**Background**
A rental firm hires out small automation modules: indexing tables, short conveyors and feeders. Each module needs one powered axis. Customers jam them, knock them and wire them up again every few weeks. The firm wants a compact servomotor with a planetary gearhead and built-in drive, which its depot can repair. About 3,000 a year are needed. It is a middle-priced product: cost matters, but so does a long working life.

**Goals**
- Ratio 12, with 9 N m rated at 167 rpm and 19 N m for one second at starting.
- Gearing strong enough for 44 N m at the output, for shocks and jams.
- Shaft load of 400 N radial at mid-key, or 500 N axial, for 15,000 hours at rated speed.
- Backlash of 12 arcmin at most.
- With the power off, the axis holds 15 N m.
- Position feedback for closed-loop control. Homing on the machine's own switch at start-up is acceptable.
- The machine's 24 V stop circuit removes the drive torque and holds the shaft, whatever the controller does.
- The depot can change the motor with hand tools without opening the greased gears.

**Constraints**
- The machine bracket has a 45 H7 bore, a 60 mm round seat and four M5 screws on a 52 mm circle. They enter the unit by up to 8 mm.
- The output shaft is 14 h7, ends 30 mm from the seat and carries a 5 x 5 x 22 key.
- Supply is 48 V DC through a four-pole A-coded M8 cable, 4 A a contact. CAN and the stop circuit share a five-pole B-coded M8 cable. Both connectors follow IEC 61076-2-104.
- The envelope is 240 mm long including the shaft, 75 mm wide and 90 mm high including the unit's connectors. Mass is at most 3 kg.
- IP54, in air from -25 to 40 °C.

# The design

## What the output asks of everything behind it

At ratio 12 and about 90% efficiency, the motor must give 0.85 N m rated (0.85 x 12 x 0.9 = 9.2 N m) and 1.8 N m at the peak (19.4 N m). It runs at 2,000 rpm.

The 44 N m is a strength case. It puts 11 N m on the carrier between the stages and 3.7 N m on the motor coupling.

## Ratio 12 behind a 60 mm face

| Choice | Taken | Alternative, and why it loses |
|---|---|---|
| Stages | two | One stage in the same 50.4 mm ring needs a 4.6 mm sun. Each mesh then carries 534 N, against 136 N at my input sun, and the planets' pitch circles pass only 0.9 mm apart. |
| Split | 3 first, then 4 | With 3 at the output, an 18-tooth planet has a 10.9 mm root circle, smaller than its 11 mm needle cage. |
| Ring gears | one per stage | One long ring saves a piece, but leaves no ledge for the output planets' rear thrust disc. |
| Brake | on the rotor | At the output it would need 15 N m. On the rotor, 1.25 N m is enough. |

Both stages have 72-tooth rings and three planets:

| Stage | Module | Sun | Planet | Planet face |
|---|---|---|---|---|
| Input | 0.5 | 36 | 18 | 7 mm |
| Output | 0.7 | 24 | 24 | 10 mm |

At 44 N m with equal sharing, each output mesh carries 11 / 0.0084 / 3 = 437 N. The contact pressure between sun and planet is about 1,080 MPa, which calls for case-hardened steel. By Lewis's formula the tooth roots see about 437 / (10 x 0.7 x 0.337) = 185 MPa, which that steel bears.

The planets run on needles, on pins held at one end. The output pin sees 873 N at 5.7 mm, or 99 MPa in 8 mm of steel. The 3 mm input pin sees 272 N at 4.1 mm, or about 420 MPa, so the pins are hardened 100Cr6.

Backlash comes from thinned teeth and needle play. At the output this is (0.024 + 0.014) / 16.8, or 7.8 arcmin. The input stage adds a quarter of its 9.7, so the sum is 10.2. I allow 11 for errors in the gears.

## Getting the torque out to the bracket

The ring housing is pressed 0.04 mm tight on the flange. Two 3 mm dowels lie half in each piece at 27 mm radius. If the press fit gave nothing, each would carry 44 / 0.027 / 2 = 815 N over 9 mm, or 30 MPa in shear.

The output key is the weaker link. At 44 N m its 17 mm straight flank, 1.75 mm high in the hub, sees about 210 MPa.

## Two bearings close behind the face

A 6203 and a 6903 sit in the flange, 11.5 mm apart at their centres. A bearing behind the planets would widen the span, but it needs a two-sided carrier and more length, and the input drive would have to pass through it.

With 400 N at mid-key, the front bearing carries 1,170 N and the rear one 770 N. The rear one sets the life: (4.6 / 0.77)³ million turns at 167 rpm is about 21,000 h. An axial load of 500 N counts as about 655 N on the smaller bearing, and (4.6 / 0.655)³ million turns is about 35,000 h. A ridge between the outer rings takes thrust both ways.

## A motor that comes off with the grease left in

A sun cut on the motor shaft would save a bearing, but each motor change would open the gears. Instead the input sun sits on a clamping hub in its own sealed 6802, and the hub grips a plain 9 mm shaft.

One M4 screw at 4.2 N m pulls about 5,250 N. With friction of 0.15 that grips 0.15 x 5,250 x 0.009 = 7 N m, against 3.7 needed. A key reaches the screw through a plugged M6 hole in the adapter.

The motor's four M4 screws sit on a 75 mm circle, where the case's stepped corners leave room for a long key. On a 63 mm circle they would lie inside the case.

## Torque, heat and amperes in a 63 mm square

The stator has 12 slots, a 31 mm bore and a 35 mm stack. The rotor has ten poles and a running gap of 0.35 mm. The bore holds 26.4 cm³, so rated torque needs a shear of 0.85 N m / (2 x 26.4 cm³) = 16 kPa there. That is moderate for neodymium magnets.

Input is 206 W and output 9 x 17.45 = 157 W, so 49 W is heat. The laminations are therefore shrunk into an aluminium case, and a soft pad leads the power board's heat into the finned cover.

The supply current is 206 / 48 = 4.3 A. That is above one contact's 4 A, so two contacts carry it each way. At the peak the drive draws no more than their 8 A.

## Holding, sensing and stopping

The spring-applied brake gives 1.4 N m, or 16.8 N m at the output. An angle sensor reads a magnet on the rotor's end. The rotor turns 12 times per output turn, so the axis homes on the machine's switch.

The stop circuit feeds an isolated enable input. It switches the only supply of the gate drivers and the brake driver. Breaking it opens the bridge and drops the brake without the controller.

## Pieces, and what each process asks

| Pieces | Material | Process and its effect on the shape |
|---|---|---|
| Ring housing, input ring | 42CrMo4 | Turned and broached; the bores beside the teeth are wider than their roots, so the broach passes through. Nitrocarburised after cutting |
| Planets, suns | 16MnCr5 | Turned, hobbed, case hardened, ground |
| Planet pins | 100Cr6 | Turned, hardened, ground; a collar stops the press |
| Output shaft with carrier | 42CrMo4 | Forged, since a 48.8 mm disc on a 17 mm shaft wastes bar; then machined |
| Input carrier, clamping hub | 42CrMo4 | Turned; the carrier's spline is then broached and the hub slit |
| Output flange | C45 | Turned, both bearing seats ground in one holding, plated |
| Bearing cover | Stainless 303 | Turned |
| Thrust disc and plate | Spring steel | Laser cut from hardened strip |
| Adapter | 6061-T6 | Milled from square bar, bored, anodised |
| Front and rear shields, rear cover | A380 | Die cast with draft, 0.8 mm stock on the turned end faces |
| Motor case | 6063-T6 | Extruded, then bored, and its spigot turned |
| Laminations | M400-50A | Stamped; 210,000 a year pay for a progressive die |
| Rotor shaft, core | C45, 11SMnPb30 | Turned; the shaft's seats are ground |
| Magnet holder | Brass C360 | Turned |
| Coil formers, connector bases | PA6-GF30 | Injection moulded |
| Boards | FR4 | Etched, reflowed |
| Thermal pad | Silicone | Die cut |

Bearings, needle cages, magnets, brake, connectors, seals, fasteners and the hot-surface sign are bought.

## Leads, assembly and repair

No cable runs outside. Phase, brake and thermistor leads pass a flat on the brake and a window in the rear shield. Connector leads drop through the threaded tails. All end in plugs, so the encoder and power boards lift out. The winding board is soldered to the stator.

1. Press the housing on the flange. Fit the output shaft from behind, then its front bearing, shim, circlip and cover.
2. Add the output planets, thrust disc, input carrier, input ring, input planets and thrust plate, greasing each stage.
3. Screw on the adapter with its hub and sun.
4. Build the motor separately: wound stator in the case, rotor with brake and rear shield from behind, front shield, tie screws, boards, cover, hot-surface sign.
5. Slide the motor into the hub. Tighten its four screws, then the clamp, and fit the plug.

A motor change reverses step 5 and needs fresh flange sealant. The shaft must first stand with the clamp screw behind the plug. If the drive is dead, it has to be turned there against the brake, with about 17 N m or more at the output.

## Check against the brief

| Target | Verdict |
|---|---|
| Ratio 12 | Met: 3 x 4 |
| 9 N m at 167 rpm, 19 N m peak | Not shown yet: 9.2 and 19.4 pass by 2% on an assumed efficiency of 90%. It must be measured; below about 88% the motor needs a longer stack. Heat run to be done |
| 44 N m strength | To be tested. Teeth, pins and dowels bear it by calculation; the key does so only as a steady load in a tempered steel hub. For shocks the hub must also clamp the shaft, and the firm has still to be asked for that |
| 400 N or 500 N for 15,000 h | Met: 21,000 and 35,000 h |
| Backlash 12 arcmin | Open: the estimate of 11 leaves only 0.8 for errors in the gears, whose tooth-thickness limits have still to be set; measure every unit |
| Hold 15 N m | Met at the brake's rated torque: 16.8; to be tested warm and worn |
| Feedback | Met, with homing |
| Stop circuit | Met in function while its switches are sound, to be tested; missed if one of them shorts |
| Motor change | Met, once the clamp screw faces its hole |
| Bracket, shaft and connectors | Bracket and shaft met: 45 h7 pilot, 60 mm seat, four M5 threads 8 mm deep on 52 mm; 14 h7 shaft, 30 mm out, with a 5 x 5 x 22 key. Connectors met only if the four-pole M8 parts are rated for at least 48 V; many are rated for only 30 V, so the makers of the unit's plug and the firm's cable must confirm it |
| 240 x 75 x 90 mm | Met: 216 x 66 x 80 |
| 3 kg | Estimate 2.4 kg; to be weighed |
| IP54 | To be tested |
| -25 to 40 °C | To be tested |
| Middle price | Not costed; quotes for 3,000 a year are needed first |

These weak spots remain:

- The case may reach about 85 °C at rated load in 40 °C air, which burns at a touch. A 30 mm hot-surface sign is therefore glued on top of it, ahead of the connectors. Before release the manual must call for a guard on the module that keeps hands off motor and adapter but lets the air through. The unit has no guard of its own, so without the module's it must not run within reach.
- The front bearing has its own seals and a cover with a 0.2 mm gap, but no separate lip seal. This is no washdown unit.
- The brake holds less than the motor's peak torque, and it holds through the backlash.
- The stop path has a single channel, so I claim no safety category. One shorted switch would leave the motor live or the brake released after a stop, so the need is missed in that case. Before release the gate supply and the brake coil each need a second switch, separately driven from the enable input, with all of them checked at every power-up. The circuit, its check and the safety level have still to be worked out, and the model doesn't have the second switches.
- The connectors have no lock nut, so their keyways end at any angle and angled cable plugs may point the wrong way. If the firm, still to be asked, uses angled plugs, lock nuts must be added.

design.py (build123d, millimetres) builds the pieces and their assembly, and ends with product, the parts list, where each made piece names the folder of its shop programs. Its other words: bodies: what moves as one, the first standing still; joins: how the copies of a body hold; joints: a tree, each at 0 in the pose drawn; couples: gears, screws, belts and cables; cables: drawn only; order: each copy with the way it comes from, and how far; show: about six seconds of the product at work; stands: false if it is held, hung or bolted down; mounted: what a wall, door or bench holds; planet: wheels on a carrier; yearly: how many are made in a year; spec: the ratings, loads, sizes and flows of such a product; drives: what moves each axis; tools: tool points with their payload; tolerances: datums, sizes and fits that matter, by piece. Part 1 of 3:

FILE: design.py
"""Servomotor with a two-stage planetary gearhead, ratio 12: 48 V, with brake, encoder and built-in drive.

Pieces are drawn with their axis along Z (toward the rear), Y up and X toward the far side.
Names that end in _AT are stations behind the mounting face.
"""
from functools import cache
from math import acos, cos, degrees, pi, radians, sin, tan

from build123d import *


STOCK = 0.8  # on the machined faces of die castings
PITCH = {2: 0.4, 2.5: 0.45, 3: 0.5, 4: 0.7, 5: 0.8, 6: 1, 8: 1, 10: 0.75}  # M8 and M10 are the connectors' fine threads
CLEAR = {2: 2.4, 2.5: 2.7, 3: 3.4, 4: 4.5}
DRILL_POINT = 140
EDGE, LEAD = 0.3, 0.5  # broken edges and lead-in chamfers

# Output face, B14
BODY_D, BAND = 60, 11
PILOT_D, PILOT_H = 45, 2.2
MOUNT_PCD, MOUNT_THREAD, MOUNT_DEPTH = 52, 5, 8
SHAFT_D, SHAFT_OUT = 14, 30
COLLAR_D, COLLAR_OUT = 17, 4
KEY_W, KEY_L, KEY_SUNK, KEY_EDGE = 5, 22, 3, 0.25  # DIN 6885 A
KEY_AT = -(SHAFT_OUT + COLLAR_OUT) / 2
CENTRE_THREAD, CENTRE_DEPTH, CENTRE_SINK = 5, 12, 7  # DIN 332 D
CAP_D, CAP_T, CAP_GAP = 44, 0.8, 0.2
CAP_RIM, CAP_WALL = 1.2, 1.5
CAP_RELIEF_D, CAP_RELIEF = 26, 0.3  # room for the circlip and its lugs over the shaft's end float

# Ball bearings: bore, outside, width, and the diameter at which the rings part
B6203, B6903, B6802, B6000, B608 = (17, 40, 12, 24.4), (17, 30, 7, 21.2), (15, 24, 5, 17.9), (10, 26, 8, 15.1), (8, 22, 7, 12.5)
# Circlips: groove diameter, groove width, thickness, the ring's free edge
CLIP_17, CLIP_10, CLIP_8 = (16.2, 1.1, 1, 20.8), (9.6, 1.1, 1, 13.2), (7.6, 0.9, 0.8, 10.6)
SHIM_D, SHIM_T = 22, 0.2  # DIN 988
FRONT_BEARING_AT, BEARING_GAP, RIDGE_D, RIDGE_T = -0.8, 2, 26.5, 1.9  # a ridge parts the outer rings, a spacer the inner ones
RIDGE_AT = FRONT_BEARING_AT + B6203[2]
REAR_BEARING_AT = RIDGE_AT + BEARING_GAP
FLANGE_END_AT = REAR_BEARING_AT + B6903[2]
SHAFT_CLIP_AT = FRONT_BEARING_AT - SHIM_T - CLIP_17[2]

# Gearing
PRESSURE_ANGLE, RING_TEETH, PLANETS, RING_ADDENDUM = 20, 72, (90, 210, 330), 0.8
OUT_MODULE, OUT_SUN, OUT_PLANET, OUT_FACE, OUT_THIN = 0.7, 24, 24, 10, 0.012
IN_MODULE, IN_SUN, IN_PLANET, IN_FACE, IN_THIN = 0.5, 36, 18, 7, 0.012
OUT_ORBIT, IN_ORBIT = OUT_MODULE * (OUT_SUN + OUT_PLANET) / 2, IN_MODULE * (IN_SUN + IN_PLANET) / 2
OUT_RATIO, IN_RATIO = 1 + RING_TEETH / OUT_SUN, 1 + RING_TEETH / IN_SUN
RATIO = OUT_RATIO * IN_RATIO
OUT_PIN, OUT_NEEDLES_D, OUT_COLLAR = 8, 11, (13, 0.6)  # cage K 8x11x10
IN_PIN, IN_NEEDLES_D, IN_COLLAR = 3, 5, (6, 0.5)  # cage K 3x5x7
NEEDLE_PLAY, END_PLAY, RUNNING, PIN_SHORT, WASHER_T = 0.01, 0.1, 0.04, 0.2, 0.5
OUT_BORE, IN_BORE = OUT_NEEDLES_D + NEEDLE_PLAY, IN_NEEDLES_D + NEEDLE_PLAY
LIGHT_PRESS, KEY_PRESS, PRESS, HOUSING_PRESS, HEAVY_PRESS = 0.012, 0.02, 0.03, 0.04, 0.06  # interference
OUT_CARRIER_D, OUT_CARRIER_T, IN_CARRIER_D, IN_CARRIER_T, SHOULDER_D, SHOULDER_L = 48.8, 6.2, 34, 5, 20.5, 0.4
JOURNAL_D, BUSH_D, BUSH_L, SUN_WASHER_D, SPLINE_D, SPLINE_BORE = 6, 8, 5, 12, 17, 15.9
DISC_D, DISC_BORE, DISC_T = 53.5, 35, 0.5
OUT_CARRIER_AT = FLANGE_END_AT + SHOULDER_L
OUT_COLLAR_AT = OUT_CARRIER_AT + OUT_CARRIER_T
OUT_SUN_AT = OUT_COLLAR_AT + WASHER_T + END_PLAY
OUT_PLANET_AT = OUT_COLLAR_AT + OUT_COLLAR[1] + END_PLAY
DISC_AT = OUT_PLANET_AT + OUT_FACE + 2 * END_PLAY
RING_AT = DISC_AT + DISC_T
IN_CARRIER_AT = RING_AT - END_PLAY
IN_COLLAR_AT = IN_CARRIER_AT + IN_CARRIER_T
IN_PLANET_AT = IN_COLLAR_AT + IN_COLLAR[1] + END_PLAY
PLATE_AT = IN_PLANET_AT + IN_FACE + 3 * END_PLAY
# Planet pins: diameter, collar, length in the carrier, length of the race
OUT_PIN_SIZE = OUT_PIN, OUT_COLLAR, OUT_CARRIER_T - END_PLAY, OUT_FACE - PIN_SHORT
IN_PIN_SIZE = IN_PIN, IN_COLLAR, IN_CARRIER_T - END_PLAY, IN_FACE - PIN_SHORT

# Ring housing and input ring
HOUSING_L, LOCK_AT, LOCK_THREAD, LOCK_L = 35, 41, 4, 8
LOCK_HEAD, LOCK_SUNK = 8.96, 0.35  # ISO 10642
HOUSING_END_AT = BAND + HOUSING_L
SEAT_D, RING_RIM_D, RING_MOUTH_D = 54, 58, 38
TEETH_AT, TEETH_END_AT = 21, DISC_AT - END_PLAY
PLATE_D, PLATE_T, PLATE_BORE = 57.5, 1, 21
LOCK_DEPTHS, INNER_DEPTH, MOTOR_DEPTH, PLUG_DEPTHS = (9.8, 11), 7.3, 11, (8, 20)  # tapped, or tapped and drilled
INNER_PCD, INNER_THREAD, INNER_L, INNER_HEAD_ROOM = 48, 3, 12, 6
DOWEL_D, DOWEL_L, DOWEL_CLEAR, SEAM_DOWEL_AT, RING_DOWEL_SUNK, RING_DOWEL_DRILLED = 3, 12, 3.2, 8, 5, (2.8, 5.6)  # ISO 2338
SEAM_DOWELS, RING_DOWEL = [(side * SEAT_D / 2, 0) for side in (1, -1)], (0, -INNER_PCD / 2)
SEAT_SEAL, SEAT_GROOVE_D, SEAT_GROOVE_AT, RIM_GROOVE_AT = 52, 52.4, 43.7, 47.5

# Adapter and clamping hub
ADAPTER_W, ADAPTER_BEVEL, MOTOR_AT, ADAPTER_GAP = 66, 6.5, 71, 0.1
CLAMP_AT, CLAMP_OFFSET, PLUG_THREAD, PLUG_SINK = 62.5, 10, 6, 6.8
AXIS_HEIGHT = ADAPTER_W / 2
ADAPTER_AT = HOUSING_END_AT + ADAPTER_GAP
HUB_BEARING_AT = PLATE_AT + PLATE_T
ADAPTER_WEB, ADAPTER_LIP_D, INNER_SEAT = 6, 21.5, 5
NOSE_D, IN_SUN_FACE, NECK_D, NECK_L, CLAMP_D, CLAMP_L = 12, 8, 17.8, 1.5, 32, 9
SLIT, CROSS_SLIT, CLAMP_SEAT, CLAMP_FLAT, CLAMP_SCREW_L, HUB_BORE_L = 2, 1, 9, 6, 20, 17
HUB_AT = HUB_BEARING_AT - IN_SUN_FACE

# Motor housing
MOTOR_W, FLANGE_T, FLANGE_R = 63, 6, 5.5
CASE_L, SHIELD_L, COVER_L = 52, 27, 30
FLAT, RIB, RIB_ROOT, RIB_R = 18, (20.2, 29.5), (20.7, 24.2), 0.8  # half a corner of the stepped section
TIE, TIE_THREAD, TIE_POCKET, TIE_SUNK = (-17.3, 27.8), 3, 6.4, 3.2
NOTCH_L, NOTCH_FROM, NOTCH_R = 6, (14, 24.8), 3
MOTOR_PILOT_D, MOTOR_PILOT_H, MOTOR_PCD, MOTOR_THREAD, MOTOR_SCREW_L = 40, 2.5, 75, 4, 12
MOTOR_SHAFT_D, MOTOR_SHAFT_OUT, MOTOR_HEAD_ROOM, MOTOR_SEAT = 9, 20, 7.6, 2.5
SPIGOT_D, SPIGOT_L, RECESS_L, SPIGOT_PLAY = 58, 3, 3.2, 0.03
SEAL_BORE, SEAL_CORD, GROOVE_D, GROOVE_W, GROOVE_FROM = 56, 1, 56.4, 1.4, 0.5
TIE_L, COVER_SCREW_L, TIE_DEPTH, COVER_SCREW_DEPTH = 60, 30, 6.5, 7.5
OUTER_DRAFT, INNER_DRAFT, CAST_R = 0.6, 2.5, 1
FRONT_WEB, FRONT_BOSS_D, FRONT_ROOM_D, SHAFT_HOLE_D, SPRING_T = 3.5, 30.5, 54, 10.6, 1
WEB_FROM, WEB_T, BOSS_TO, REAR_BOSS_D, LIP_D = 11, 3.2, 20.2, 28, 18
BRAKE_ROOM_D, BRAKE_SEAT_D, BOARD_ROOM_D = 55.5, 45, 53.6
WINDOW_W, WINDOW_FROM, WINDOW_D, WINDOW_R = 26, 18, 52, 1.5
POST_GRID, POST_D, POST_THREAD, POST_DEPTH = (37, 21), 5.5, 2.5, 6.8
COVER_ROOM_D, COVER_END_T, FIN_PITCH, FIN_GAP, FIN_L, FIN_H, FIN_GAPS = 56.8, 3.2, 6, 3.5, 40, 1.5, 7
SIGN_SIDE, SIGN_T, SIGN_R = 30, 0.5, 1.5  # a triangle on the case's top flat, which is 35 wide
CASE_AT = MOTOR_AT + FLANGE_T
SHIELD_AT = CASE_AT + CASE_L
COVER_AT = SHIELD_AT + SHIELD_L

# Stator and rotor: 12 slots, 10 poles
SLOTS, STATOR_D, STATOR_BORE, YOKE_D, SHOE_D, TOOTH_W, SLOT_MOUTH, SLOT_R = 12, 56, 31, 50.6, 33.6, 4.4, 2, 0.5
SHEET_T, SHEETS, STACK_FROM, SHRINK = 0.5, 70, 4, 0.09
STATOR_STOP_D, STATOR_STOP_L, CASE_BORE, MARK_D = 55, 9, 53, 2
STACK_L, STACK_AT = SHEET_T * SHEETS, CASE_AT + STACK_FROM
PEG_D, PEG_L, PEG_PCD, PEG_ANGLES = 1.6, 1.5, 51.2, (0, 90, 180)
FORMER_D, FORMER_T, FORMER_H, FORMER_BORE, LINER, LIP_H, LIP_W, LIP_T = 53.2, 1, 5.2, 31.6, 0.3, 4, 5, 1
RIM_BORE, WIRE_SLOT_W, WIRE_SLOT_FROM = 50.8, 4, 3
COIL_FROM, COIL_TO, COIL_GAP, END_TURN, WIRE_D, TURNS = 17, 24.2, 0.65, 3, 0.71, 26  # a slot's two gaps are the winding needle's lane
TERMINAL_TEETH, TERMINAL_D, TERMINAL_L, TERMINAL_PCD, TERMINAL_BOSS, TERMINAL_SUNK = (0, 2, 5, 6, 8, 10), 1, 7, 50.8, 2.4, 2
POLES, MAGNET_D, MAGNET_ARC, SLEEVE_D, CORE_D, CORE_BORE, GLUE_GAP = 10, 30, 33, 30.3, 24, 12, 0.08
ROTOR_COLLAR_D, RELIEF_D, BRAKE_SHAFT_D = 13, 11.8, 10
STUB_D, STUB_L, STUB_FROM, STUB_PLAY = 6, 3, 1.7, 0.03
HOLDER_D, HOLDER_L, HOLDER_SEAT, HOLDER_POCKET, SENSE_MAGNET = 9, 7, 3.2, 6.05, (6, 2.5)
BRAKE_D, BRAKE_L, BRAKE_BORE, BRAKE_PCD, BRAKE_FLAT = 44, 16, 19, 36, 19
BRAKE_HUB, BRAKE_DISC, BRAKE_KEY = (16, 18, 10), (36, 2.5, 2), (3, 8, 1.8)  # the hub: across flats, across corners, length
WEB_AT = SHIELD_AT + WEB_FROM
BRAKE_AT = WEB_AT - BRAKE_L
BRAKE_KEY_AT = BRAKE_AT + BRAKE_HUB[2] / 2
HUB_CLIP_AT = BRAKE_AT + BRAKE_HUB[2]
ROTOR_CLIP_AT = WEB_AT + B608[2]
HOLDER_AT = ROTOR_CLIP_AT + STUB_FROM

# Connectors, M8 x 1 to IEC 61076-2-104
SOCKET_FROM, SOCKET_OFFSET = 17.5, 8
TOP_FACED = 0.5  # a flat seat for the seals on the drafted casting
BASE_W, BASE_L, BASE_H, EAR, EAR_D, EAR_H, EAR_THREAD = 15, 15, 5, (-3.5, 9), 5, 4.2, 2
NUT_AF, NUT_D, NUT_H, PLUG_D, SOCKET_D, PLUG_H, SOCKET_H = 13.4, 15, 3.7, 8, 10, 7.5, 6.5
SHROUD_D, SHROUD_H, CAVITY_D, SOCKET_NOSE_D, MATING_L, CONTACT_D = 6.8, 0.8, 5.4, 5.3, 6, 1  # the standard's mating sizes
POWER_CONTACTS = [(-1.7, -0.5), (-1.1, 1.45), (1.7, -0.5), (1.1, 1.45)]  # A-coded
BUS_CONTACTS = [(-1, 1.4), (-1.7, -0.3), (0, -1.7), (1.7, -0.3), (1, 1.4)]  # B-coded
TAIL_THREAD, TAIL_L, INSERT_D, BASE_SEAL, BASE_SEAL_ROOM = 10, 10, 6, (10, 1), (12.6, 0.75)
SOCKET_DEPTHS, EAR_DEPTHS, EAR_SCREW_L = (9.5, 11.2), (4.4, 5), 8  # depths tapped and drilled
TOP = MOTOR_W / 2 - TOP_FACED
SOCKET_AT = SHIELD_AT + SOCKET_FROM

# Boards
BOARD_T, BOARD_D, WINDING_BOARD_D, WINDING_BOARD_BORE, BOARD_NOTCH = 1.6, 52, 54.2, 34, (28, 16.5)
SHORT_SPACER, LONG_SPACER, SPACER_AF, SPACER_STUD, BOARD_SCREW_L = 9, 18, 4.5, 6, 6
WINDING_BOARD_AT = STACK_AT + STACK_L + FORMER_H
ENCODER_BOARD_AT = SHIELD_AT + BOSS_TO + SHORT_SPACER
POWER_BOARD_AT = ENCODER_BOARD_AT + BOARD_T + LONG_SPACER
PAD_SIZE, PAD_R, PAD_Y = (30, 11, 4), 2, -9
PHASE_PADS, THERMISTOR_PADS = [(x, -23.2) for x in (-3, 0, 3)], [(6.2, -23.2), (8.2, -22.5)]
# Plugs with their sockets: place (x, y), then width, depth, mated height and latch.
# With its leads on, each passes the hole of its connector, or the window beside the brake's flat.
POWER_PITCH, SIGNAL_PITCH = 2.5, 1.25
SUPPLY_PLUGS = [((x, 19.5), (5.9, 3.5, 15.5, 2.4)) for x in (-3.7, 3.7)]  # Nano-Fit, 2 poles
PHASE_PLUG = (0, -20), (8.4, 3.5, 15.5, 2.4)  # Nano-Fit, 3 poles
BRAKE_PLUG = (-11, -18.2), (5.5, 3.2, 5.7, 0.3)  # PicoBlade, 3 poles
BUS_PLUG = (10.3, 13.5), (8, 3.2, 5.7, 0.3)  # PicoBlade, 5 poles
SENSOR_PLUG = (8, -12.5), (4.3, 3.2, 5.7, 0.3)  # PicoBlade, 2 poles
STACKER, STACKER_PINS = ((21.5, 0), (3.4, 10.6, 4.4)), (1.27, 1.27, 2, 8)

UP = (Align.CENTER, Align.CENTER, Align.MIN)
DOWN = (Align.CENTER, Align.CENTER, Align.MAX)


def polar(r, angle):
    return r * cos(radians(angle)), r * sin(radians(angle))


def turned(point, angle):
    x, y = point
    return x * cos(radians(angle)) - y * sin(radians(angle)), x * sin(radians(angle)) + y * cos(radians(angle))


def square_of(pcd):
    return [polar(pcd / 2, 45 + 90 * k) for k in range(4)]


TIES = [turned(TIE, 90 * k) for k in range(4)]
POSTS = [(i * POST_GRID[0] / 2, j * POST_GRID[1] / 2) for i in (-1, 1) for j in (-1, 1)]
SOCKETS = POWER_X, BUS_X = -SOCKET_OFFSET, SOCKET_OFFSET
EAR_X, EAR_FROM = POWER_X + EAR[0], SOCKET_FROM - EAR[1]


def half_section(*corners):
    """The sketch of a turned piece: corners (diameter, z), with a third value where a corner is chamfered."""
    points = [Vector(c[0] / 2, c[1]) for c in corners]
    outline = []
    for k, corner in enumerate(corners):
        before, here, after = points[k - 1], points[k], points[(k + 1) % len(points)]
        outline += [here + (p - here).normalized() * corner[2] for p in (before, after)] if len(corner) > 2 else [here]
    return Plane.XZ * Face(Wire.make_polygon(outline))


def ring_section(bore, outside, length, inner=0, outer=0):
    inside, out = (inner,) * bool(inner), (outer,) * bool(outer)
    return half_section((bore, 0, *inside), (outside, 0, *out), (outside, length, *out), (bore, length, *inside))


def drill_depth(thread, depth):
    return round(depth + 2 * PITCH[thread], 1)


def tap_drill(thread):
    return round(thread - PITCH[thread], 2)


@cache
def tapped(thread, depth, drilled=None):
    """What tap and tap drill take out, from z = 0 down."""
    core, drilled = tap_drill(thread), drilled or drill_depth(thread, depth)
    point = core / 2 / tan(radians(DRILL_POINT / 2))
    section = half_section((0, 1), (thread, 1), (thread, -depth), (core, -depth), (core, -drilled), (0, -drilled - point))
    return Solid.revolve(section, 360, Axis.Z)


def facing(origin, way):
    return Plane(origin, z_dir=way)


def half_tooth(module, teeth, thin, r):
    """Half the angle of an involute tooth at radius r, in degrees."""
    pitch_r, angle = module * teeth / 2, radians(PRESSURE_ANGLE)
    roll = acos(min(pitch_r * cos(angle) / r, 1))
    return degrees((pi * module / 2 - thin) / (2 * pitch_r) + tan(angle) - angle - tan(roll) + roll)


def flank_radii(module, teeth, root, tip, count=5):
    start = max(root, module * teeth / 2 * cos(radians(PRESSURE_ANGLE)))
    return [start + (tip - start) * (k / (count - 1)) ** 1.5 for k in range(count)]


def gear_outline(module, teeth, thin, root=None, tip=None, turn=0):
    """Involute teeth between the root and tip radii, the first one on X."""
    root, tip = root or module * (teeth / 2 - 1.25), tip or module * (teeth / 2 + 1)
    flank = [(r, half_tooth(module, teeth, thin, r)) for r in flank_radii(module, teeth, root, tip)]
    step, foot, edges = 360 / teeth, flank[0][1], []
    for middle in (turn + k * step for k in range(teeth)):
        for side in (-1, 1):
            edges.append(Edge.make_spline([Vector(polar(r, middle + side * a)) for r, a in flank]))
            if root < flank[0][0]:
                edges.append(Edge.make_line(polar(root, middle + side * foot), polar(flank[0][0], middle + side * foot)))
        edges.append(Edge.make_three_point_arc(*(polar(tip, middle + a) for a in (-flank[-1][1], 0, flank[-1][1]))))
        edges.append(Edge.make_three_point_arc(*(polar(root, middle + a) for a in (foot, step / 2, step - foot))))
    return Face(Wire(edges))


def ring_gaps(module, thin):
    """The broach of a ring gear, as the arguments of gear_outline."""
    return module, RING_TEETH, -thin, module * (RING_TEETH / 2 - RING_ADDENDUM), module * (RING_TEETH / 2 + 1.25), 180 / RING_TEETH


OUT_RING, IN_RING = ring_gaps(OUT_MODULE, OUT_THIN), ring_gaps(IN_MODULE, IN_THIN)
SPLINE = (OUT_MODULE, OUT_SUN, OUT_THIN - 0.01, SPLINE_BORE / 2, SPLINE_D / 2, 0)


def case_corners():
    half = [(MOTOR_W / 2, FLAT), RIB[::-1], RIB_ROOT[::-1], RIB_ROOT, RIB, (FLAT, MOTOR_W / 2)]
    return [turned(p, 90 * k) for k in range(4) for p in half]


def case_body(start, end, draft=0):
    """The motor's square section with its stepped corners, narrowing toward the rear by the draft."""
    with BuildPart() as body:
        with BuildSketch(Plane.XY.offset(start)):
            Polygon(*case_corners(), align=None)
        extrude(amount=end - start, taper=draft)
        fillet([edge for edge in body.edges() if edge.bounding_box().size.Z > 1], RIB_R)
    return body.part


def seal_groove(d, root, z):
    """Corners of an O-ring's groove in a seat of diameter d, from z."""
    return [(d, z), (root, z), (root, z + GROOVE_W), (d, z + GROOVE_W)]


def spigot(z):
    """Corners of a case spigot with its O-ring groove, from its shoulder at z."""
    d = SPIGOT_D - SPIGOT_PLAY
    return [(d, z), *seal_groove(d, GROOVE_D, z + GROOVE_FROM), (d, z + SPIGOT_L, EDGE)]


def slope(length, angle=INNER_DRAFT):
    """What a drafted diameter changes over a length."""
    return 2 * length * tan(radians(angle))


def stator_outline(outside, bore, tooth, mouth):
    """Yoke, teeth and shoes; the first tooth lies on X."""
    wedge = Face(Wire.make_polygon([(0, 0), polar(YOKE_D, 0), polar(YOKE_D, 360 / SLOTS)]))
    band = Face(Wire.make_circle(YOKE_D / 2), [Wire.make_circle(SHOE_D / 2)])
    teeth = [Rot(Z=a) * Face.make_rect(2 * YOKE_D, tooth) for a in (0, 360 / SLOTS)]
    slot = (wedge & band).cut(*teeth).faces()[0]
    slot = slot.fillet_2d(SLOT_R, slot.vertices())
    gap = Rot(Z=180 / SLOTS) * Pos(SHOE_D / 2, 0) * Face.make_rect(SHOE_D - bore + 2, mouth)
    yoke = Face(Wire.make_circle(outside / 2), [Wire.make_circle(bore / 2)])
    return yoke.cut(*(Rot(Z=360 / SLOTS * k) * part for k in range(SLOTS) for part in (slot, gap))).faces()[0]


# Gearhead


def make_output_flange():
    seat, ridge_end = SEAT_D + HOUSING_PRESS, RIDGE_AT + RIDGE_T
    with BuildPart() as flange:
        revolve(half_section(
            (B6203[1], -PILOT_H, EDGE), (PILOT_D, -PILOT_H, EDGE), (PILOT_D, 0), (BODY_D, 0, EDGE), (BODY_D, BAND), (seat, BAND),
            (seat, FLANGE_END_AT, LEAD), (B6903[1], FLANGE_END_AT, LEAD), (B6903[1], ridge_end), (RIDGE_D, ridge_end), (RIDGE_D, RIDGE_AT),
            (B6203[1], RIDGE_AT)), Axis.Z)
        with Locations(*(facing(p, (0, 0, -1)) for p in square_of(MOUNT_PCD))):
            add(tapped(MOUNT_THREAD, MOUNT_DEPTH), mode=Mode.SUBTRACT)
        with Locations(*((*p, SEAM_DOWEL_AT) for p in SEAM_DOWELS)):
            Cylinder(DOWEL_D / 2, FLANGE_END_AT, align=UP, mode=Mode.SUBTRACT)
    return flange.part


def make_bearing_cover():
    rim, bore, floor = B6203[1] + HEAVY_PRESS, COLLAR_D + 2 * CAP_GAP, CAP_T - CAP_RELIEF
    with BuildPart() as cover:
        revolve(half_section((bore, 0), (CAP_D, 0, EDGE), (CAP_D, CAP_T), (rim, CAP_T), (rim, CAP_T + CAP_RIM, EDGE),
                             (rim - 2 * CAP_WALL, CAP_T + CAP_RIM), (rim - 2 * CAP_WALL, CAP_T), (CAP_RELIEF_D, CAP_T),
                             (CAP_RELIEF_D, floor), (bore, floor)), Axis.Z)
    return cover.part


SEAM_GROOVE_L = SEAM_DOWEL_AT + DOWEL_L + LEAD - BAND


def make_ring_housing():
    """Two dowels lie half in its front seat and half in the flange: they clock it and take the torque."""
    front, rear, bore = TEETH_AT - BAND, TEETH_END_AT - BAND, 2 * OUT_RING[3]
    with BuildPart() as housing:
        revolve(half_section((SEAT_D, 0, LEAD), (BODY_D, 0), (BODY_D, HOUSING_L), (SEAT_D, HOUSING_L, LEAD),
                             (SEAT_D, rear), (bore - 1, rear), (bore - 1, front), (SEAT_D, front)), Axis.Z)
        extrude(gear_outline(*OUT_RING), HOUSING_L, dir=(0, 0, 1), mode=Mode.SUBTRACT)
        with Locations(*(facing((*polar(BODY_D / 2 - LOCK_SUNK, a), LOCK_AT - BAND), polar(1, a)) for a in range(0, 360, 90))):
            CounterSinkHole(CLEAR[LOCK_THREAD] / 2, LOCK_HEAD / 2, depth=BODY_D - SEAT_D, counter_sink_angle=90)
        with Locations(*SEAM_DOWELS):
            Cylinder(DOWEL_D / 2, SEAM_GROOVE_L, align=UP, mode=Mode.SUBTRACT)
    return housing.part


def pin_hole(d, depth):
    """What reamer and chamfer take out, from z = 0 down."""
    return Solid.revolve(half_section((0, 0), (d + 2 * EDGE, 0), (d, -EDGE), (d, -depth), (0, -depth)), 360, Axis.Z)


def make_output_shaft():
    groove = SHAFT_CLIP_AT  # the shim holds the circlip against the groove's front flank
    with BuildPart() as shaft:
        revolve(half_section(
            (0, -SHAFT_OUT), (SHAFT_D, -SHAFT_OUT, LEAD), (SHAFT_D, -COLLAR_OUT), (COLLAR_D, -COLLAR_OUT, LEAD), (COLLAR_D, groove),
            (CLIP_17[0], groove), (CLIP_17[0], groove + CLIP_17[1]), (COLLAR_D, groove + CLIP_17[1]), (COLLAR_D, FLANGE_END_AT),
            (SHOULDER_D, FLANGE_END_AT), (SHOULDER_D, OUT_CARRIER_AT), (OUT_CARRIER_D, OUT_CARRIER_AT, EDGE),
            (OUT_CARRIER_D, OUT_COLLAR_AT, EDGE), (BUSH_D, OUT_COLLAR_AT, EDGE), (BUSH_D, OUT_COLLAR_AT - BUSH_L),
            (0, OUT_COLLAR_AT - BUSH_L)), Axis.Z)
        with Locations(facing((0, 0, -SHAFT_OUT), (0, 0, -1))):
            add(tapped(CENTRE_THREAD, CENTRE_DEPTH), mode=Mode.SUBTRACT)
            Cone(0, CENTRE_SINK / 2, CENTRE_SINK / 2 / tan(radians(30)), align=DOWN, mode=Mode.SUBTRACT)
        with BuildSketch(Plane.XZ.offset(KEY_SUNK - SHAFT_D / 2)), Locations((0, KEY_AT)):
            SlotOverall(KEY_L, KEY_W - KEY_PRESS, rotation=90)  # keyway P9
        extrude(amount=-KEY_SUNK, mode=Mode.SUBTRACT)
        with Locations(*((*polar(OUT_ORBIT, a), OUT_COLLAR_AT) for a in PLANETS)):
            add(pin_hole(OUT_PIN - PRESS, OUT_CARRIER_T), mode=Mode.SUBTRACT)
    return shaft.part


def planet_pin(d, collar, seat, race):
    """The needles' inner race. Its collar stops the press, at z = 0, and is the planet's thrust face."""
    collar_d, collar_t = collar
    with BuildPart() as pin:
        revolve(half_section((0, -seat), (d, -seat, EDGE), (d, 0), (collar_d, 0), (collar_d, collar_t), (d, collar_t),
                             (d, collar_t + race, EDGE), (0, collar_t + race)), Axis.Z)
    return pin.part


def make_output_planet_pin():
    return planet_pin(*OUT_PIN_SIZE)


def make_input_planet_pin():
    return planet_pin(*IN_PIN_SIZE)


def spur_gear(module, teeth, thin, face, bore):
    with BuildPart() as gear:
        extrude(gear_outline(module, teeth, thin), face, dir=(0, 0, 1))
        revolve(half_section((0, 0), (bore + 2 * EDGE, 0), (bore, EDGE), (bore, face - EDGE), (bore + 2 * EDGE, face), (0, face)),
                Axis.Z, mode=Mode.SUBTRACT)
    return gear.part


def make_output_planet():
    return spur_gear(OUT_MODULE, OUT_PLANET, OUT_THIN, OUT_FACE, OUT_BORE)


def make_input_planet():
    return spur_gear(IN_MODULE, IN_PLANET, IN_THIN, IN_FACE, IN_BORE)


def make_input_sun():
    return spur_gear(IN_MODULE, IN_SUN, IN_THIN, IN_SUN_FACE, NOSE_D)


def make_output_sun():
    """Its teeth run on, shortened, as the spline in the input carrier."""
    face, journal = IN_CARRIER_AT - OUT_SUN_AT, JOURNAL_D - RUNNING
    with BuildPart() as sun:
        extrude(gear_outline(OUT_MODULE, OUT_SUN, OUT_THIN), face + IN_CARRIER_T, dir=(0, 0, 1))
        revolve(half_section((SPLINE_D + PRESS, face), (2 * SPLINE_D, face), (2 * SPLINE_D, face + IN_CARRIER_T),
                             (SPLINE_D + PRESS, face + IN_CARRIER_T)), Axis.Z, mode=Mode.SUBTRACT)
        revolve(half_section((0, 0), (0, -BUSH_L), (journal, -BUSH_L, LEAD), (journal, 0)), Axis.Z)
    return sun.part


def make_input_carrier():
    with BuildPart() as carrier:
        revolve(ring_section(SPLINE_BORE - 1, IN_CARRIER_D, IN_CARRIER_T, outer=EDGE), Axis.Z)
        extrude(gear_outline(*SPLINE), IN_CARRIER_T, dir=(0, 0, 1), mode=Mode.SUBTRACT)
        with Locations(*((*polar(IN_ORBIT, a), IN_CARRIER_T) for a in PLANETS)):
            add(pin_hole(IN_PIN - LIGHT_PRESS, IN_CARRIER_T), mode=Mode.SUBTRACT)
    return carrier.part


def make_input_ring():
    """An O-ring on each of its seats shuts the gear room off from the seam between housing and adapter."""
    length, shoulder, mouth = PLATE_AT - RING_AT, HOUSING_END_AT - RING_AT, IN_CARRIER_T
    seat, rim, bore = SEAT_D - SPIGOT_PLAY, RING_RIM_D - SPIGOT_PLAY, 2 * IN_RING[3]
    with BuildPart() as ring:
        revolve(half_section(
            (RING_MOUTH_D, 0, LEAD), (seat, 0, LEAD), *seal_groove(seat, SEAT_GROOVE_D, SEAT_GROOVE_AT - RING_AT), (seat, shoulder),
            (rim, shoulder), *seal_groove(rim, GROOVE_D, RIM_GROOVE_AT - RING_AT), (rim, length, LEAD), (bore - 1, length), (bore - 1, mouth),
            (RING_MOUTH_D, mouth)), Axis.Z)
        extrude(gear_outline(*IN_RING), length, dir=(0, 0, 1), mode=Mode.SUBTRACT)
        with Locations(*(facing((*polar(SEAT_D / 2, a), LOCK_AT - RING_AT), polar(1, a)) for a in range(0, 360, 90))):
            add(tapped(LOCK_THREAD, *LOCK_DEPTHS), mode=Mode.SUBTRACT)
        with Locations(*((*p, length) for p in square_of(INNER_PCD))):
            add(tapped(INNER_THREAD, INNER_DEPTH), mode=Mode.SUBTRACT)
        with Locations((*RING_DOWEL, length)):
            add(pin_hole(DOWEL_D, RING_DOWEL_SUNK), mode=Mode.SUBTRACT)
            Hole(RING_DOWEL_DRILLED[0] / 2, RING_DOWEL_DRILLED[1])
    return ring.part


def make_thrust_disc():
    """The output planets' rear thrust face, shut in between the two rings."""
    return ring(DISC_BORE, DISC_D, DISC_T)


def make_thrust_plate():
    with BuildPart() as plate:
        with BuildSketch():
            Circle(PLATE_D / 2)
            Circle(PLATE_BORE / 2, mode=Mode.SUBTRACT)
            with Locations(*square_of(INNER_PCD)):
                Circle(CLEAR[INNER_THREAD] / 2, mode=Mode.SUBTRACT)
            with Locations(RING_DOWEL):
                Circle(DOWEL_CLEAR / 2, mode=Mode.SUBTRACT)
        extrude(amount=PLATE_T)
    return plate.part


def make_clamping_hub():
    neck = IN_SUN_FACE + B6802[2]
    collar, nose = neck + NECK_L, NOSE_D + PRESS
    length, floor = collar + CLAMP_L, collar + CLAMP_L - HUB_BORE_L
    with BuildPart() as hub:
        revolve(half_section(
            (0, EDGE), (nose, EDGE, LEAD), (nose, IN_SUN_FACE), (B6802[0], IN_SUN_FACE, EDGE), (B6802[0], neck), (NECK_D, neck),
            (NECK_D, collar), (CLAMP_D, collar, EDGE), (CLAMP_D, length, EDGE), (MOTOR_SHAFT_D, length, LEAD),
            (MOTOR_SHAFT_D, floor), (0, floor)), Axis.Z)
        with Locations((0, CLAMP_D / 2, collar)):
            Box(SLIT, CLAMP_D, CLAMP_L, align=UP, mode=Mode.SUBTRACT)
            Box(CLAMP_D, CLAMP_D, CROSS_SLIT, align=DOWN, mode=Mode.SUBTRACT)
        with Locations((-CLAMP_SEAT, CLAMP_FLAT, neck)):
            Box(CLAMP_D, CLAMP_D, NECK_L + CLAMP_L, align=(Align.MAX, Align.MIN, Align.MIN), mode=Mode.SUBTRACT)
        with Locations(facing((0, CLAMP_OFFSET, CLAMP_AT - HUB_AT), (-1, 0, 0))):
            Cylinder(CLEAR[MOTOR_THREAD] / 2, CLAMP_SEAT, align=UP, mode=Mode.SUBTRACT)
            Cylinder(MOTOR_THREAD / 2, CLAMP_D, align=DOWN, mode=Mode.SUBTRACT)
    return hub.part


def make_adapter():
    length, floor = MOTOR_AT - ADAPTER_AT, HUB_BEARING_AT - ADAPTER_AT
    lip, web = floor + B6802[2] + END_PLAY, floor + ADAPTER_WEB
    with BuildPart() as adapter:
        with BuildSketch():
            chamfer(Rectangle(ADAPTER_W, ADAPTER_W).vertices(), ADAPTER_BEVEL)
        extrude(amount=length)
        revolve(half_section(
            (0, 0), (RING_RIM_D + 2 * EDGE, 0), (RING_RIM_D, EDGE), (RING_RIM_D, floor), (B6802[1], floor, EDGE), (B6802[1], lip),
            (ADAPTER_LIP_D, lip), (ADAPTER_LIP_D, web), (MOTOR_PILOT_D, web), (MOTOR_PILOT_D, length - LEAD),
            (MOTOR_PILOT_D + 2 * LEAD, length), (0, length)), Axis.Z, mode=Mode.SUBTRACT)
        with Locations(*((*p, length) for p in square_of(INNER_PCD))):
            CounterBoreHole(CLEAR[INNER_THREAD] / 2, INNER_HEAD_ROOM / 2, length - floor - INNER_SEAT)
        with Locations(*((*p, length) for p in square_of(MOTOR_PCD))):
            add(tapped(MOTOR_THREAD, MOTOR_DEPTH), mode=Mode.SUBTRACT)
        with Locations((*RING_DOWEL, floor)):
            Cylinder(DOWEL_CLEAR / 2, DOWEL_L - RING_DOWEL_SUNK, align=UP, mode=Mode.SUBTRACT)
        with Locations(facing((-ADAPTER_W / 2, CLAMP_OFFSET, CLAMP_AT - ADAPTER_AT), (-1, 0, 0))):
            add(tapped(PLUG_THREAD, *PLUG_DEPTHS), mode=Mode.SUBTRACT)
            Cone(0, PLUG_SINK / 2, PLUG_SINK / 2, align=DOWN, mode=Mode.SUBTRACT)
    return adapter.part


# Motor


def rounded(section, *corners):
    """A half section with the cast radius at the corners (diameter, z)."""
    near = [min(section.vertices(), key=lambda v: (v.center() - Vector(d / 2, 0, z)).length) for d, z in corners]
    return section.fillet_2d(CAST_R, near)


def front_shield_casting():
    back, end, front = FLANGE_T + STOCK, FLANGE_T + SPIGOT_L + STOCK, -MOTOR_PILOT_H - STOCK
    pilot, outside, core = MOTOR_PILOT_D + 2 * STOCK, SPIGOT_D + 2 * STOCK, B6000[1] - 2 * STOCK
    floor = (FRONT_BOSS_D + slope(end - FRONT_WEB), FRONT_WEB), (FRONT_ROOM_D - slope(end - FRONT_WEB), FRONT_WEB)
    roots = (pilot + slope(MOTOR_PILOT_H, 4), -STOCK), (outside + slope(SPIGOT_L, 4), back)
    seat = core - slope(end - STOCK), STOCK
    with BuildPart() as pocket:
        with BuildSketch(Plane.XY.offset(TIE_SUNK)), Locations((TIE[0], TIE[1] + TIE_POCKET / 2)):
            SlotCenterToCenter(TIE_POCKET, TIE_POCKET, rotation=90)
        extrude(amount=-TIE_SUNK - 2 * STOCK, taper=-3)
        fillet(pocket.edges().group_by(Axis.Z)[-1], LEAD)
    with BuildPart() as casting:
        with BuildSketch(Plane.XY.offset(back)):
            RectangleRounded(MOTOR_W, MOTOR_W, FLANGE_R)
        extrude(amount=-back - STOCK, taper=2)
        revolve(rounded(half_section((0, front), (pilot, front), roots[0], (SPIGOT_D, -STOCK), (MOTOR_W - 0.5, back), roots[1], (outside, end), (0, end)),
                        *roots), Axis.Z)
        revolve(rounded(half_section((FRONT_BOSS_D, end), *floor, (FRONT_ROOM_D, end)), *floor), Axis.Z, mode=Mode.SUBTRACT)
        revolve(rounded(half_section((0, end), (core, end), seat, (SHAFT_HOLE_D - 1, STOCK), (SHAFT_HOLE_D - 1 - slope(STOCK - front, 5), front),
                                     (0, front)), seat), Axis.Z, mode=Mode.SUBTRACT)
        with PolarLocations(0, 4):
            add(pocket.part, mode=Mode.SUBTRACT)
    return casting.part


def make_front_shield():
    pilot, far, end = MOTOR_PILOT_D - SPIGOT_PLAY, 2 * MOTOR_W, FLANGE_T + SPIGOT_L
    with BuildPart() as shield:
        add(front_shield_casting())
        revolve(half_section((SHAFT_HOLE_D, -MOTOR_PILOT_H), (pilot, -MOTOR_PILOT_H, LEAD), (pilot, 0), (far, 0), (far, FLANGE_T),
                             *spigot(FLANGE_T), (B6000[1], end, LEAD), (B6000[1], 0), (SHAFT_HOLE_D, 0)), Axis.Z, mode=Mode.INTERSECT)
        with Locations(*((*p, FLANGE_T) for p in square_of(MOTOR_PCD))):
            CounterBoreHole(CLEAR[MOTOR_THREAD] / 2, MOTOR_HEAD_ROOM / 2, FLANGE_T - MOTOR_SEAT)
        with Locations(*TIES):
            Hole(CLEAR[TIE_THREAD] / 2)
    return shield.part


def make_motor_case():
    stop, far = STACK_FROM + STACK_L, 2 * MOTOR_W
    with BuildPart() as case:
        add(case_body(0, CASE_L + SPIGOT_L))
        with Locations(*TIES):
            Hole(CLEAR[TIE_THREAD] / 2)
        revolve(half_section((STATOR_D, RECESS_L, LEAD), (SPIGOT_D, RECESS_L), (SPIGOT_D, 0, EDGE), (far, 0), (far, CASE_L), *spigot(CASE_L),
                             (CASE_BORE, CASE_L + SPIGOT_L), (CASE_BORE, stop + STATOR_STOP_L), (STATOR_STOP_D, stop + STATOR_STOP_L),
                             (STATOR_STOP_D, stop), (STATOR_D, stop)), Axis.Z, mode=Mode.INTERSECT)
    return case.part


def rear_shield_casting():
    back, end, web = SHIELD_L + STOCK, SHIELD_L + SPIGOT_L + STOCK, WEB_FROM + WEB_T
    outside, core, seat = SPIGOT_D + 2 * STOCK, B608[1] - 2 * STOCK, WEB_FROM - STOCK
    front_floor = (BRAKE_ROOM_D - slope(WEB_FROM + STOCK + EDGE, 3), WEB_FROM + EDGE)
    rear_floor = (BOARD_ROOM_D - slope(end - web), web), (REAR_BOSS_D + slope(BOSS_TO - web, 5), web)
    core_end, lip, root = WEB_FROM + B608[2] - LEAD, LIP_D - 2 * STOCK, (outside + slope(SPIGOT_L, 4), back)
    with BuildPart() as casting:
        add(case_body(-STOCK, back, OUTER_DRAFT))
        revolve(rounded(half_section((0, SHIELD_L), (MOTOR_W - 1, SHIELD_L), (MOTOR_W - 1, back), root, (outside, end), (0, end)), root), Axis.Z)
        revolve(rounded(half_section(
            (0, -STOCK), (BRAKE_ROOM_D, -STOCK), front_floor, (BRAKE_SEAT_D, front_floor[1]), (BRAKE_SEAT_D - 1, seat), (core, seat),
            (core - slope(core_end - seat, 3), core_end), (lip, core_end), (lip - slope(BOSS_TO - core_end, 6), BOSS_TO), (0, BOSS_TO)),
            front_floor), Axis.Z, mode=Mode.SUBTRACT)
        revolve(rounded(half_section((0, end), (BOARD_ROOM_D, end), *rear_floor, (REAR_BOSS_D, BOSS_TO), (0, BOSS_TO)), *rear_floor),
                Axis.Z, mode=Mode.SUBTRACT)
        with BuildSketch(Plane.XY.offset(BOSS_TO)), Locations(*POSTS):
            Circle(POST_D / 2)
        extrude(amount=web - BOSS_TO - EDGE, taper=-3)
        with BuildSketch(Plane.XY.offset(web)) as windows:
            Circle(WINDOW_D / 2)
            Rectangle(WINDOW_W, WINDOW_D + 1, mode=Mode.INTERSECT)
            Rectangle(WINDOW_D, 2 * WINDOW_FROM, mode=Mode.SUBTRACT)
            fillet(windows.vertices(), WINDOW_R)
        extrude(windows.sketch, amount=seat - web - EDGE, taper=-2, mode=Mode.SUBTRACT)
        extrude(windows.sketch, amount=2 * CAST_R, taper=-2, mode=Mode.SUBTRACT)
    return casting.part


def make_rear_shield():
    far, end, lip = 2 * MOTOR_W, SHIELD_L + SPIGOT_L, WEB_FROM + B608[2] + END_PLAY
    with BuildPart() as shield:
        add(rear_shield_casting())
        revolve(half_section(
            (BRAKE_SEAT_D + 1, WEB_FROM), (BRAKE_SEAT_D + 1, RECESS_L), (SPIGOT_D, RECESS_L), (SPIGOT_D, 0, EDGE), (far, 0), (far, SHIELD_L),
            *spigot(SHIELD_L), (LIP_D, end), (LIP_D, lip), (B608[1], lip), (B608[1], WEB_FROM, EDGE)), Axis.Z, mode=Mode.INTERSECT)
        split(bisect_by=Plane.XZ.offset(-TOP), keep=Keep.TOP)
        with Locations(*(facing(p, (0, 0, -1)) for p in TIES)):
            add(tapped(TIE_THREAD, TIE_DEPTH), mode=Mode.SUBTRACT)
        with Locations(*((*p, SHIELD_L) for p in TIES)):
            add(tapped(TIE_THREAD, COVER_SCREW_DEPTH), mode=Mode.SUBTRACT)
        with Locations(*square_of(BRAKE_PCD)):
            Hole(CLEAR[INNER_THREAD] / 2)
        with Locations(*((*p, BOSS_TO) for p in POSTS)):
            add(tapped(POST_THREAD, POST_DEPTH), mode=Mode.SUBTRACT)
        with Locations(*(facing((x, TOP, SOCKET_FROM), (0, 1, 0)) for x in SOCKETS)):
            add(tapped(TAIL_THREAD, *SOCKET_DEPTHS), mode=Mode.SUBTRACT)
        with Locations(facing((EAR_X, TOP, EAR_FROM), (0, 1, 0))):
            add(tapped(EAR_THREAD, *EAR_DEPTHS), mode=Mode.SUBTRACT)
    return shield.part


def rear_cover_casting():
    floor = (COVER_ROOM_D - slope(COVER_L - COVER_END_T + STOCK, 2), COVER_L - COVER_END_T)
    with BuildPart() as casting:
        add(case_body(-STOCK, COVER_L, OUTER_DRAFT))
        revolve(rounded(half_section((0, -STOCK), (COVER_ROOM_D, -STOCK), floor, (0, floor[1])), floor), Axis.Z, mode=Mode.SUBTRACT)
        with BuildSketch(Plane.XY.offset(COVER_L - NOTCH_L)), PolarLocations(0, 4), Locations((-NOTCH_FROM[0], NOTCH_FROM[1])):
            RectangleRounded(2 * NOTCH_L, 2 * NOTCH_L, NOTCH_R, align=(Align.MAX, Align.MIN))
        extrude(amount=NOTCH_L + 1, taper=-2, mode=Mode.SUBTRACT)
        with BuildSketch(Plane.XY.offset(COVER_L - FIN_H)), GridLocations(FIN_PITCH, 0, FIN_GAPS, 1):
            SlotOverall(FIN_L, FIN_GAP, rotation=90)
        extrude(amount=FIN_H + 1, taper=-10, mode=Mode.SUBTRACT)
    return casting.part


def make_rear_cover():
    far = 2 * MOTOR_W
    with BuildPart() as cover:
        add(rear_cover_casting())
        revolve(half_section((0, RECESS_L), (SPIGOT_D, RECESS_L), (SPIGOT_D, 0, EDGE), (far, 0), (far, COVER_L + 1), (0, COVER_L + 1)),
                Axis.Z, mode=Mode.INTERSECT)
        with Locations(*TIES):
            Hole(CLEAR[TIE_THREAD] / 2)
    return cover.part


PEGS = [polar(PEG_PCD / 2, a) for a in PEG_ANGLES]
MARK = (0, -STATOR_D / 2)
TERMINAL_ANGLES = [360 / SLOTS * tooth for tooth in TERMINAL_TEETH]
TERMINAL_SPOTS = [polar(TERMINAL_PCD / 2, a) for a in TERMINAL_ANGLES]


def make_lamination():
    """Its notch clocks the stator on the shrinking fixture; pegs and pins are so spaced that formers and board fit one way only."""
    with BuildPart() as sheet:
        extrude(stator_outline(STATOR_D + SHRINK, STATOR_BORE, TOOTH_W, SLOT_MOUTH), SHEET_T, dir=(0, 0, 1))
        with Locations(*PEGS):
            Hole(PEG_D / 2)
        with Locations(MARK):
            Hole(MARK_D / 2)
    return sheet.part


def make_coil_former():
    """The rim carries the board. At each tooth it has a slot, for the wire that crosses over outside it or is wrapped on a pin."""
    rim = FORMER_H - FORMER_T
    with BuildPart() as former:
        extrude(stator_outline(FORMER_D, FORMER_BORE, TOOTH_W + 2 * LINER, SLOT_MOUTH), FORMER_T, dir=(0, 0, 1))
        revolve(half_section((RIM_BORE, FORMER_T), (FORMER_D, FORMER_T), (FORMER_D - slope(rim, 1), FORMER_H),
                             (RIM_BORE + slope(rim, 1), FORMER_H)), Axis.Z)
        with BuildSketch(Plane.XY.offset(WIRE_SLOT_FROM)), PolarLocations(TERMINAL_PCD / 2, SLOTS):
            Rectangle(WIRE_SLOT_W, WIRE_SLOT_W)
        extrude(amount=FORMER_H, taper=-2, mode=Mode.SUBTRACT)
        with BuildSketch(Plane.XY.offset(FORMER_T)), PolarLocations((FORMER_BORE + LIP_T) / 2 + 0.1, SLOTS):
            Rectangle(LIP_T, LIP_W - 0.2)
        extrude(amount=LIP_H - FORMER_T, taper=1)
        with BuildSketch(Plane.XY.offset(FORMER_T)), Locations(*(Rot(Z=a) * Pos(TERMINAL_PCD / 2 - LINER, 0) for a in TERMINAL_ANGLES)):
            Rectangle(TERMINAL_BOSS - 2 * LINER, WIRE_SLOT_W - 1)
        extrude(amount=WIRE_SLOT_FROM - FORMER_T, taper=1)
        with Locations(*((*p, WIRE_SLOT_FROM) for p in TERMINAL_SPOTS)):
            Cylinder((TERMINAL_D + GLUE_GAP) / 2, TERMINAL_SUNK, align=DOWN, mode=Mode.SUBTRACT)
        with Locations(*PEGS):
            Cylinder((PEG_D - 0.15) / 2, PEG_L, align=DOWN)
    return former.part


def make_coil():
    """The turns round one tooth and its slot liner; origin in the middle of the stack."""
    length = STACK_L + 2 * FORMER_T
    with BuildPart() as coil:
        for r in (COIL_FROM, COIL_TO):
            with BuildSketch(Plane.YZ.offset(r)):
                RectangleRounded(2 * (r * tan(pi / SLOTS) - COIL_GAP), length + 2 * END_TURN, END_TURN)
        loft()
        Box(2 * STATOR_D, TOOTH_W + 2 * LINER, length, mode=Mode.SUBTRACT)
    return coil.part


def rotor_steps():
    """Diameter and end of each step of the rotor shaft, from the motor's face."""
    ends = (MOTOR_AT, MOTOR_AT + SPRING_T + B6000[2], STACK_AT, STACK_AT + STACK_L + 1, BRAKE_AT, WEB_AT, HOLDER_AT, HOLDER_AT + STUB_L)
    sizes = (MOTOR_SHAFT_D, B6000[0], ROTOR_COLLAR_D, CORE_BORE + PRESS, RELIEF_D, BRAKE_SHAFT_D, B608[0], STUB_D - STUB_PLAY)
    return [(d, z - MOTOR_AT) for d, z in zip(sizes, ends)]


def clip_groove(d, clip, station):
    """Corners of a circlip's groove in the rotor shaft."""
    z = station - MOTOR_AT
    return [(d, z), (clip[0], z), (clip[0], z + clip[1]), (d, z + clip[1])]

def make_rotor_shaft():
    drive, front, collar, core, relief, brake, rear, stub = rotor_steps()
    with BuildPart() as shaft:
        revolve(half_section(
            (0, -MOTOR_SHAFT_OUT), (drive[0], -MOTOR_SHAFT_OUT, LEAD), drive, (front[0], drive[1] + LEAD), front, (collar[0], front[1], EDGE),
            collar, (core[0], collar[1]), core, (relief[0], core[1] + LEAD), relief, (brake[0], relief[1]),
            *clip_groove(brake[0], CLIP_10, HUB_CLIP_AT), (*brake, EDGE), (rear[0], brake[1]), *clip_groove(rear[0], CLIP_8, ROTOR_CLIP_AT),
            (*rear, EDGE), (stub[0], rear[1]), (*stub, EDGE), (0, stub[1])), Axis.Z)
        with BuildSketch(Plane.XZ.offset(BRAKE_KEY[2] - BRAKE_SHAFT_D / 2)), Locations((0, BRAKE_KEY_AT - MOTOR_AT)):
            SlotOverall(BRAKE_KEY[1], BRAKE_KEY[0] - KEY_PRESS, rotation=90)  # keyway P9
        extrude(amount=-BRAKE_KEY[2], mode=Mode.SUBTRACT)
    return shaft.part


def ring(bore, outside, length, inner=0, outer=0):
    with BuildPart() as part:
        revolve(ring_section(bore, outside, length, inner, outer), Axis.Z)
    return part.part


def make_rotor_core():
    return ring(CORE_BORE, CORE_D - GLUE_GAP, STACK_L, EDGE, LEAD)


def make_magnet_holder():
    floor = HOLDER_L - SENSE_MAGNET[1]
    with BuildPart() as holder:
        revolve(half_section((STUB_D, 0, EDGE), (HOLDER_D, 0, EDGE), (HOLDER_D, HOLDER_L, EDGE), (HOLDER_POCKET, HOLDER_L, EDGE),
                             (HOLDER_POCKET, floor), (0, floor), (0, HOLDER_SEAT), (STUB_D, HOLDER_SEAT)), Axis.Z)
    return holder.part


def make_bus_base():
    """With room for an O-ring against the shield and one under the connector's hexagon."""
    room, deep = BASE_SEAL_ROOM
    with BuildPart() as base:
        with BuildSketch():
            RectangleRounded(BASE_W, BASE_L, 0.6)
        extrude(amount=BASE_H, taper=1)
        revolve(half_section((0, 0), (room, 0), (room, deep), (TAIL_THREAD + 0.25, deep), (TAIL_THREAD + 0.4, BASE_H - deep),
                             (room, BASE_H - deep), (room, BASE_H), (0, BASE_H)), Axis.Z, mode=Mode.SUBTRACT)
    return base.part


def make_power_base():
    with BuildPart() as base:
        add(make_bus_base())
        with BuildSketch():
            with Locations(EAR):
                Circle(EAR_D / 2)
                Rectangle(EAR_D, EAR_D / 2, align=(Align.CENTER, Align.MAX))
        extrude(amount=EAR_H, taper=1)
        with Locations((*EAR, EAR_H)):
            Cylinder(2.2, BASE_H, align=UP, mode=Mode.SUBTRACT)
        with Locations(EAR):
            Hole(CLEAR[EAR_THREAD] / 2)
    return base.part


def make_winding_board():
    with BuildPart() as board:
        with BuildSketch():
            Circle(WINDING_BOARD_D / 2)
            Circle(WINDING_BOARD_BORE / 2, mode=Mode.SUBTRACT)
            with Locations(*TERMINAL_SPOTS):
                Circle((TERMINAL_D + 0.2) / 2, mode=Mode.SUBTRACT)
        extrude(amount=BOARD_T)
    return board.part


def encoder_board_outline():
    """Round, with a notch for the leads above and below."""
    notches = [Pos(0, side * (BOARD_NOTCH[1] + BOARD_D / 2)) * Face.make_rect(BOARD_NOTCH[0], BOARD_D) for side in (-1, 1)]
    face = Face(Wire.make_circle(BOARD_D / 2)).cut(*notches).faces()[0]
    return face.fillet_2d(1.5, face.vertices())


def make_encoder_board():
    with BuildPart() as board:
        extrude(encoder_board_outline(), BOARD_T, dir=(0, 0, 1))
        with Locations(*POSTS):
            Hole(CLEAR[POST_THREAD] / 2)
    return board.part


def make_power_board():
    with BuildPart() as board:
        Cylinder(BOARD_D / 2, BOARD_T, align=UP)
        with Locations(*POSTS):
            Hole(CLEAR[POST_THREAD] / 2)
    return board.part


def make_thermal_pad():
    with BuildPart() as pad:
        with BuildSketch():
            RectangleRounded(*PAD_SIZE[:2], PAD_R)
        extrude(amount=PAD_SIZE[2])
    return pad.part


# Bought parts


def hex_socket(across, depth, z):
    return Solid.extrude(Face(Wire.make_polygon([(*polar(across / 2 / cos(pi / 6), 60 * k), z) for k in range(6)])), (0, 0, -depth))


def make_cap_screw(d, length):
    """ISO 4762"""
    head, key = {3: (5.5, 2.5), 4: (7, 3)}[d]
    with BuildPart() as screw:
        revolve(half_section((0, -length), (d, -length, 0.12 * d), (d, 0), (head, 0), (head, d, 0.1 * d), (0, d)), Axis.Z)
        add(hex_socket(key, 0.55 * d, d), mode=Mode.SUBTRACT)
    return screw.part


def make_button_screw():
    """ISO 7380"""
    with BuildPart() as screw:
        revolve(half_section((0, -COVER_SCREW_L), (TIE_THREAD, -COVER_SCREW_L, 0.36), (TIE_THREAD, 0), (5.7, 0), (5.7, 0.25), (5.2, 0.66),
                             (2.4, 1.65), (0, 1.65)), Axis.Z)
        add(hex_socket(2, 1, 1.65), mode=Mode.SUBTRACT)
    return screw.part


def make_countersunk_screw():
    """ISO 10642"""
    with BuildPart() as screw:
        revolve(half_section((0, -LOCK_L), (LOCK_THREAD, -LOCK_L, 0.4), (LOCK_THREAD, (LOCK_THREAD - LOCK_HEAD) / 2), (LOCK_HEAD, 0), (0, 0)), Axis.Z)
        add(hex_socket(2.5, 1.76, 0), mode=Mode.SUBTRACT)
    return screw.part


def make_pan_screw(d, length):
    """ISO 7045"""
    head, high = {2: (4, 1.6), 2.5: (5, 2.1)}[d]
    with BuildPart() as screw:
        revolve(half_section((0, -length), (d, -length, 0.12 * d), (d, 0), (head, 0), (head, high, 0.5 * high), (0, high)), Axis.Z)
        with Locations((0, 0, high)), PolarLocations(0, 2, angular_range=180):
            Box(0.5 * head, 0.2 * d, 0.55 * high, align=DOWN, mode=Mode.SUBTRACT)
    return screw.part


def make_access_plug():
    """ISO 4026"""
    with BuildPart() as plug:
        revolve(half_section((0, -PLUG_THREAD), (PLUG_THREAD, -PLUG_THREAD, 0.6), (PLUG_THREAD, 0), (0, 0)), Axis.Z)
        add(hex_socket(3, 2.34, 0), mode=Mode.SUBTRACT)
    return plug.part


def make_pin(d, length, end):
    with BuildPart() as pin:
        revolve(half_section((0, 0), (d, 0, end), (d, length, end), (0, length)), Axis.Z)
    return pin.part


def make_key(width, length):
    """DIN 6885 A, lying along Z on y = 0."""
    with BuildPart() as key:
        with BuildSketch(Plane.XZ):
            SlotOverall(length, width, rotation=90)
        extrude(amount=-width)
        chamfer(key.edges().group_by(Axis.Y)[-1], KEY_EDGE)
    return key.part


def make_inner_ring(size):
    return ring(size[0], size[3], size[2])


def make_outer_ring(size):
    """With its balls and seals."""
    with BuildPart() as part:
        revolve(half_section((size[3] + 0.1, EDGE), (size[1] - 3, EDGE), (size[1] - 3, 0), (size[1], 0, EDGE), (size[1], size[2], EDGE),
                             (size[1] - 3, size[2]), (size[1] - 3, size[2] - EDGE), (size[3] + 0.1, size[2] - EDGE)), Axis.Z)
    return part.part


def make_circlip(size):
    groove, _, thickness, edge = size
    with BuildPart() as clip:
        revolve(ring_section(groove, edge, thickness), Axis.Z, 335)
    return clip.part


def make_o_ring(bore, cord):
    with BuildPart() as seal:
        Torus((bore + cord) / 2, cord / 2)
    return seal.part


def make_fitted_o_ring(root, bore):
    """Midway between its groove's root and the bore that it seals in."""
    return make_o_ring((root + bore) / 2 - SEAL_CORD, SEAL_CORD)


def make_magnet():
    with BuildPart() as magnet:
        revolve(ring_section(CORE_D, MAGNET_D - GLUE_GAP, STACK_L), Axis.Z, MAGNET_ARC)
    return magnet.part
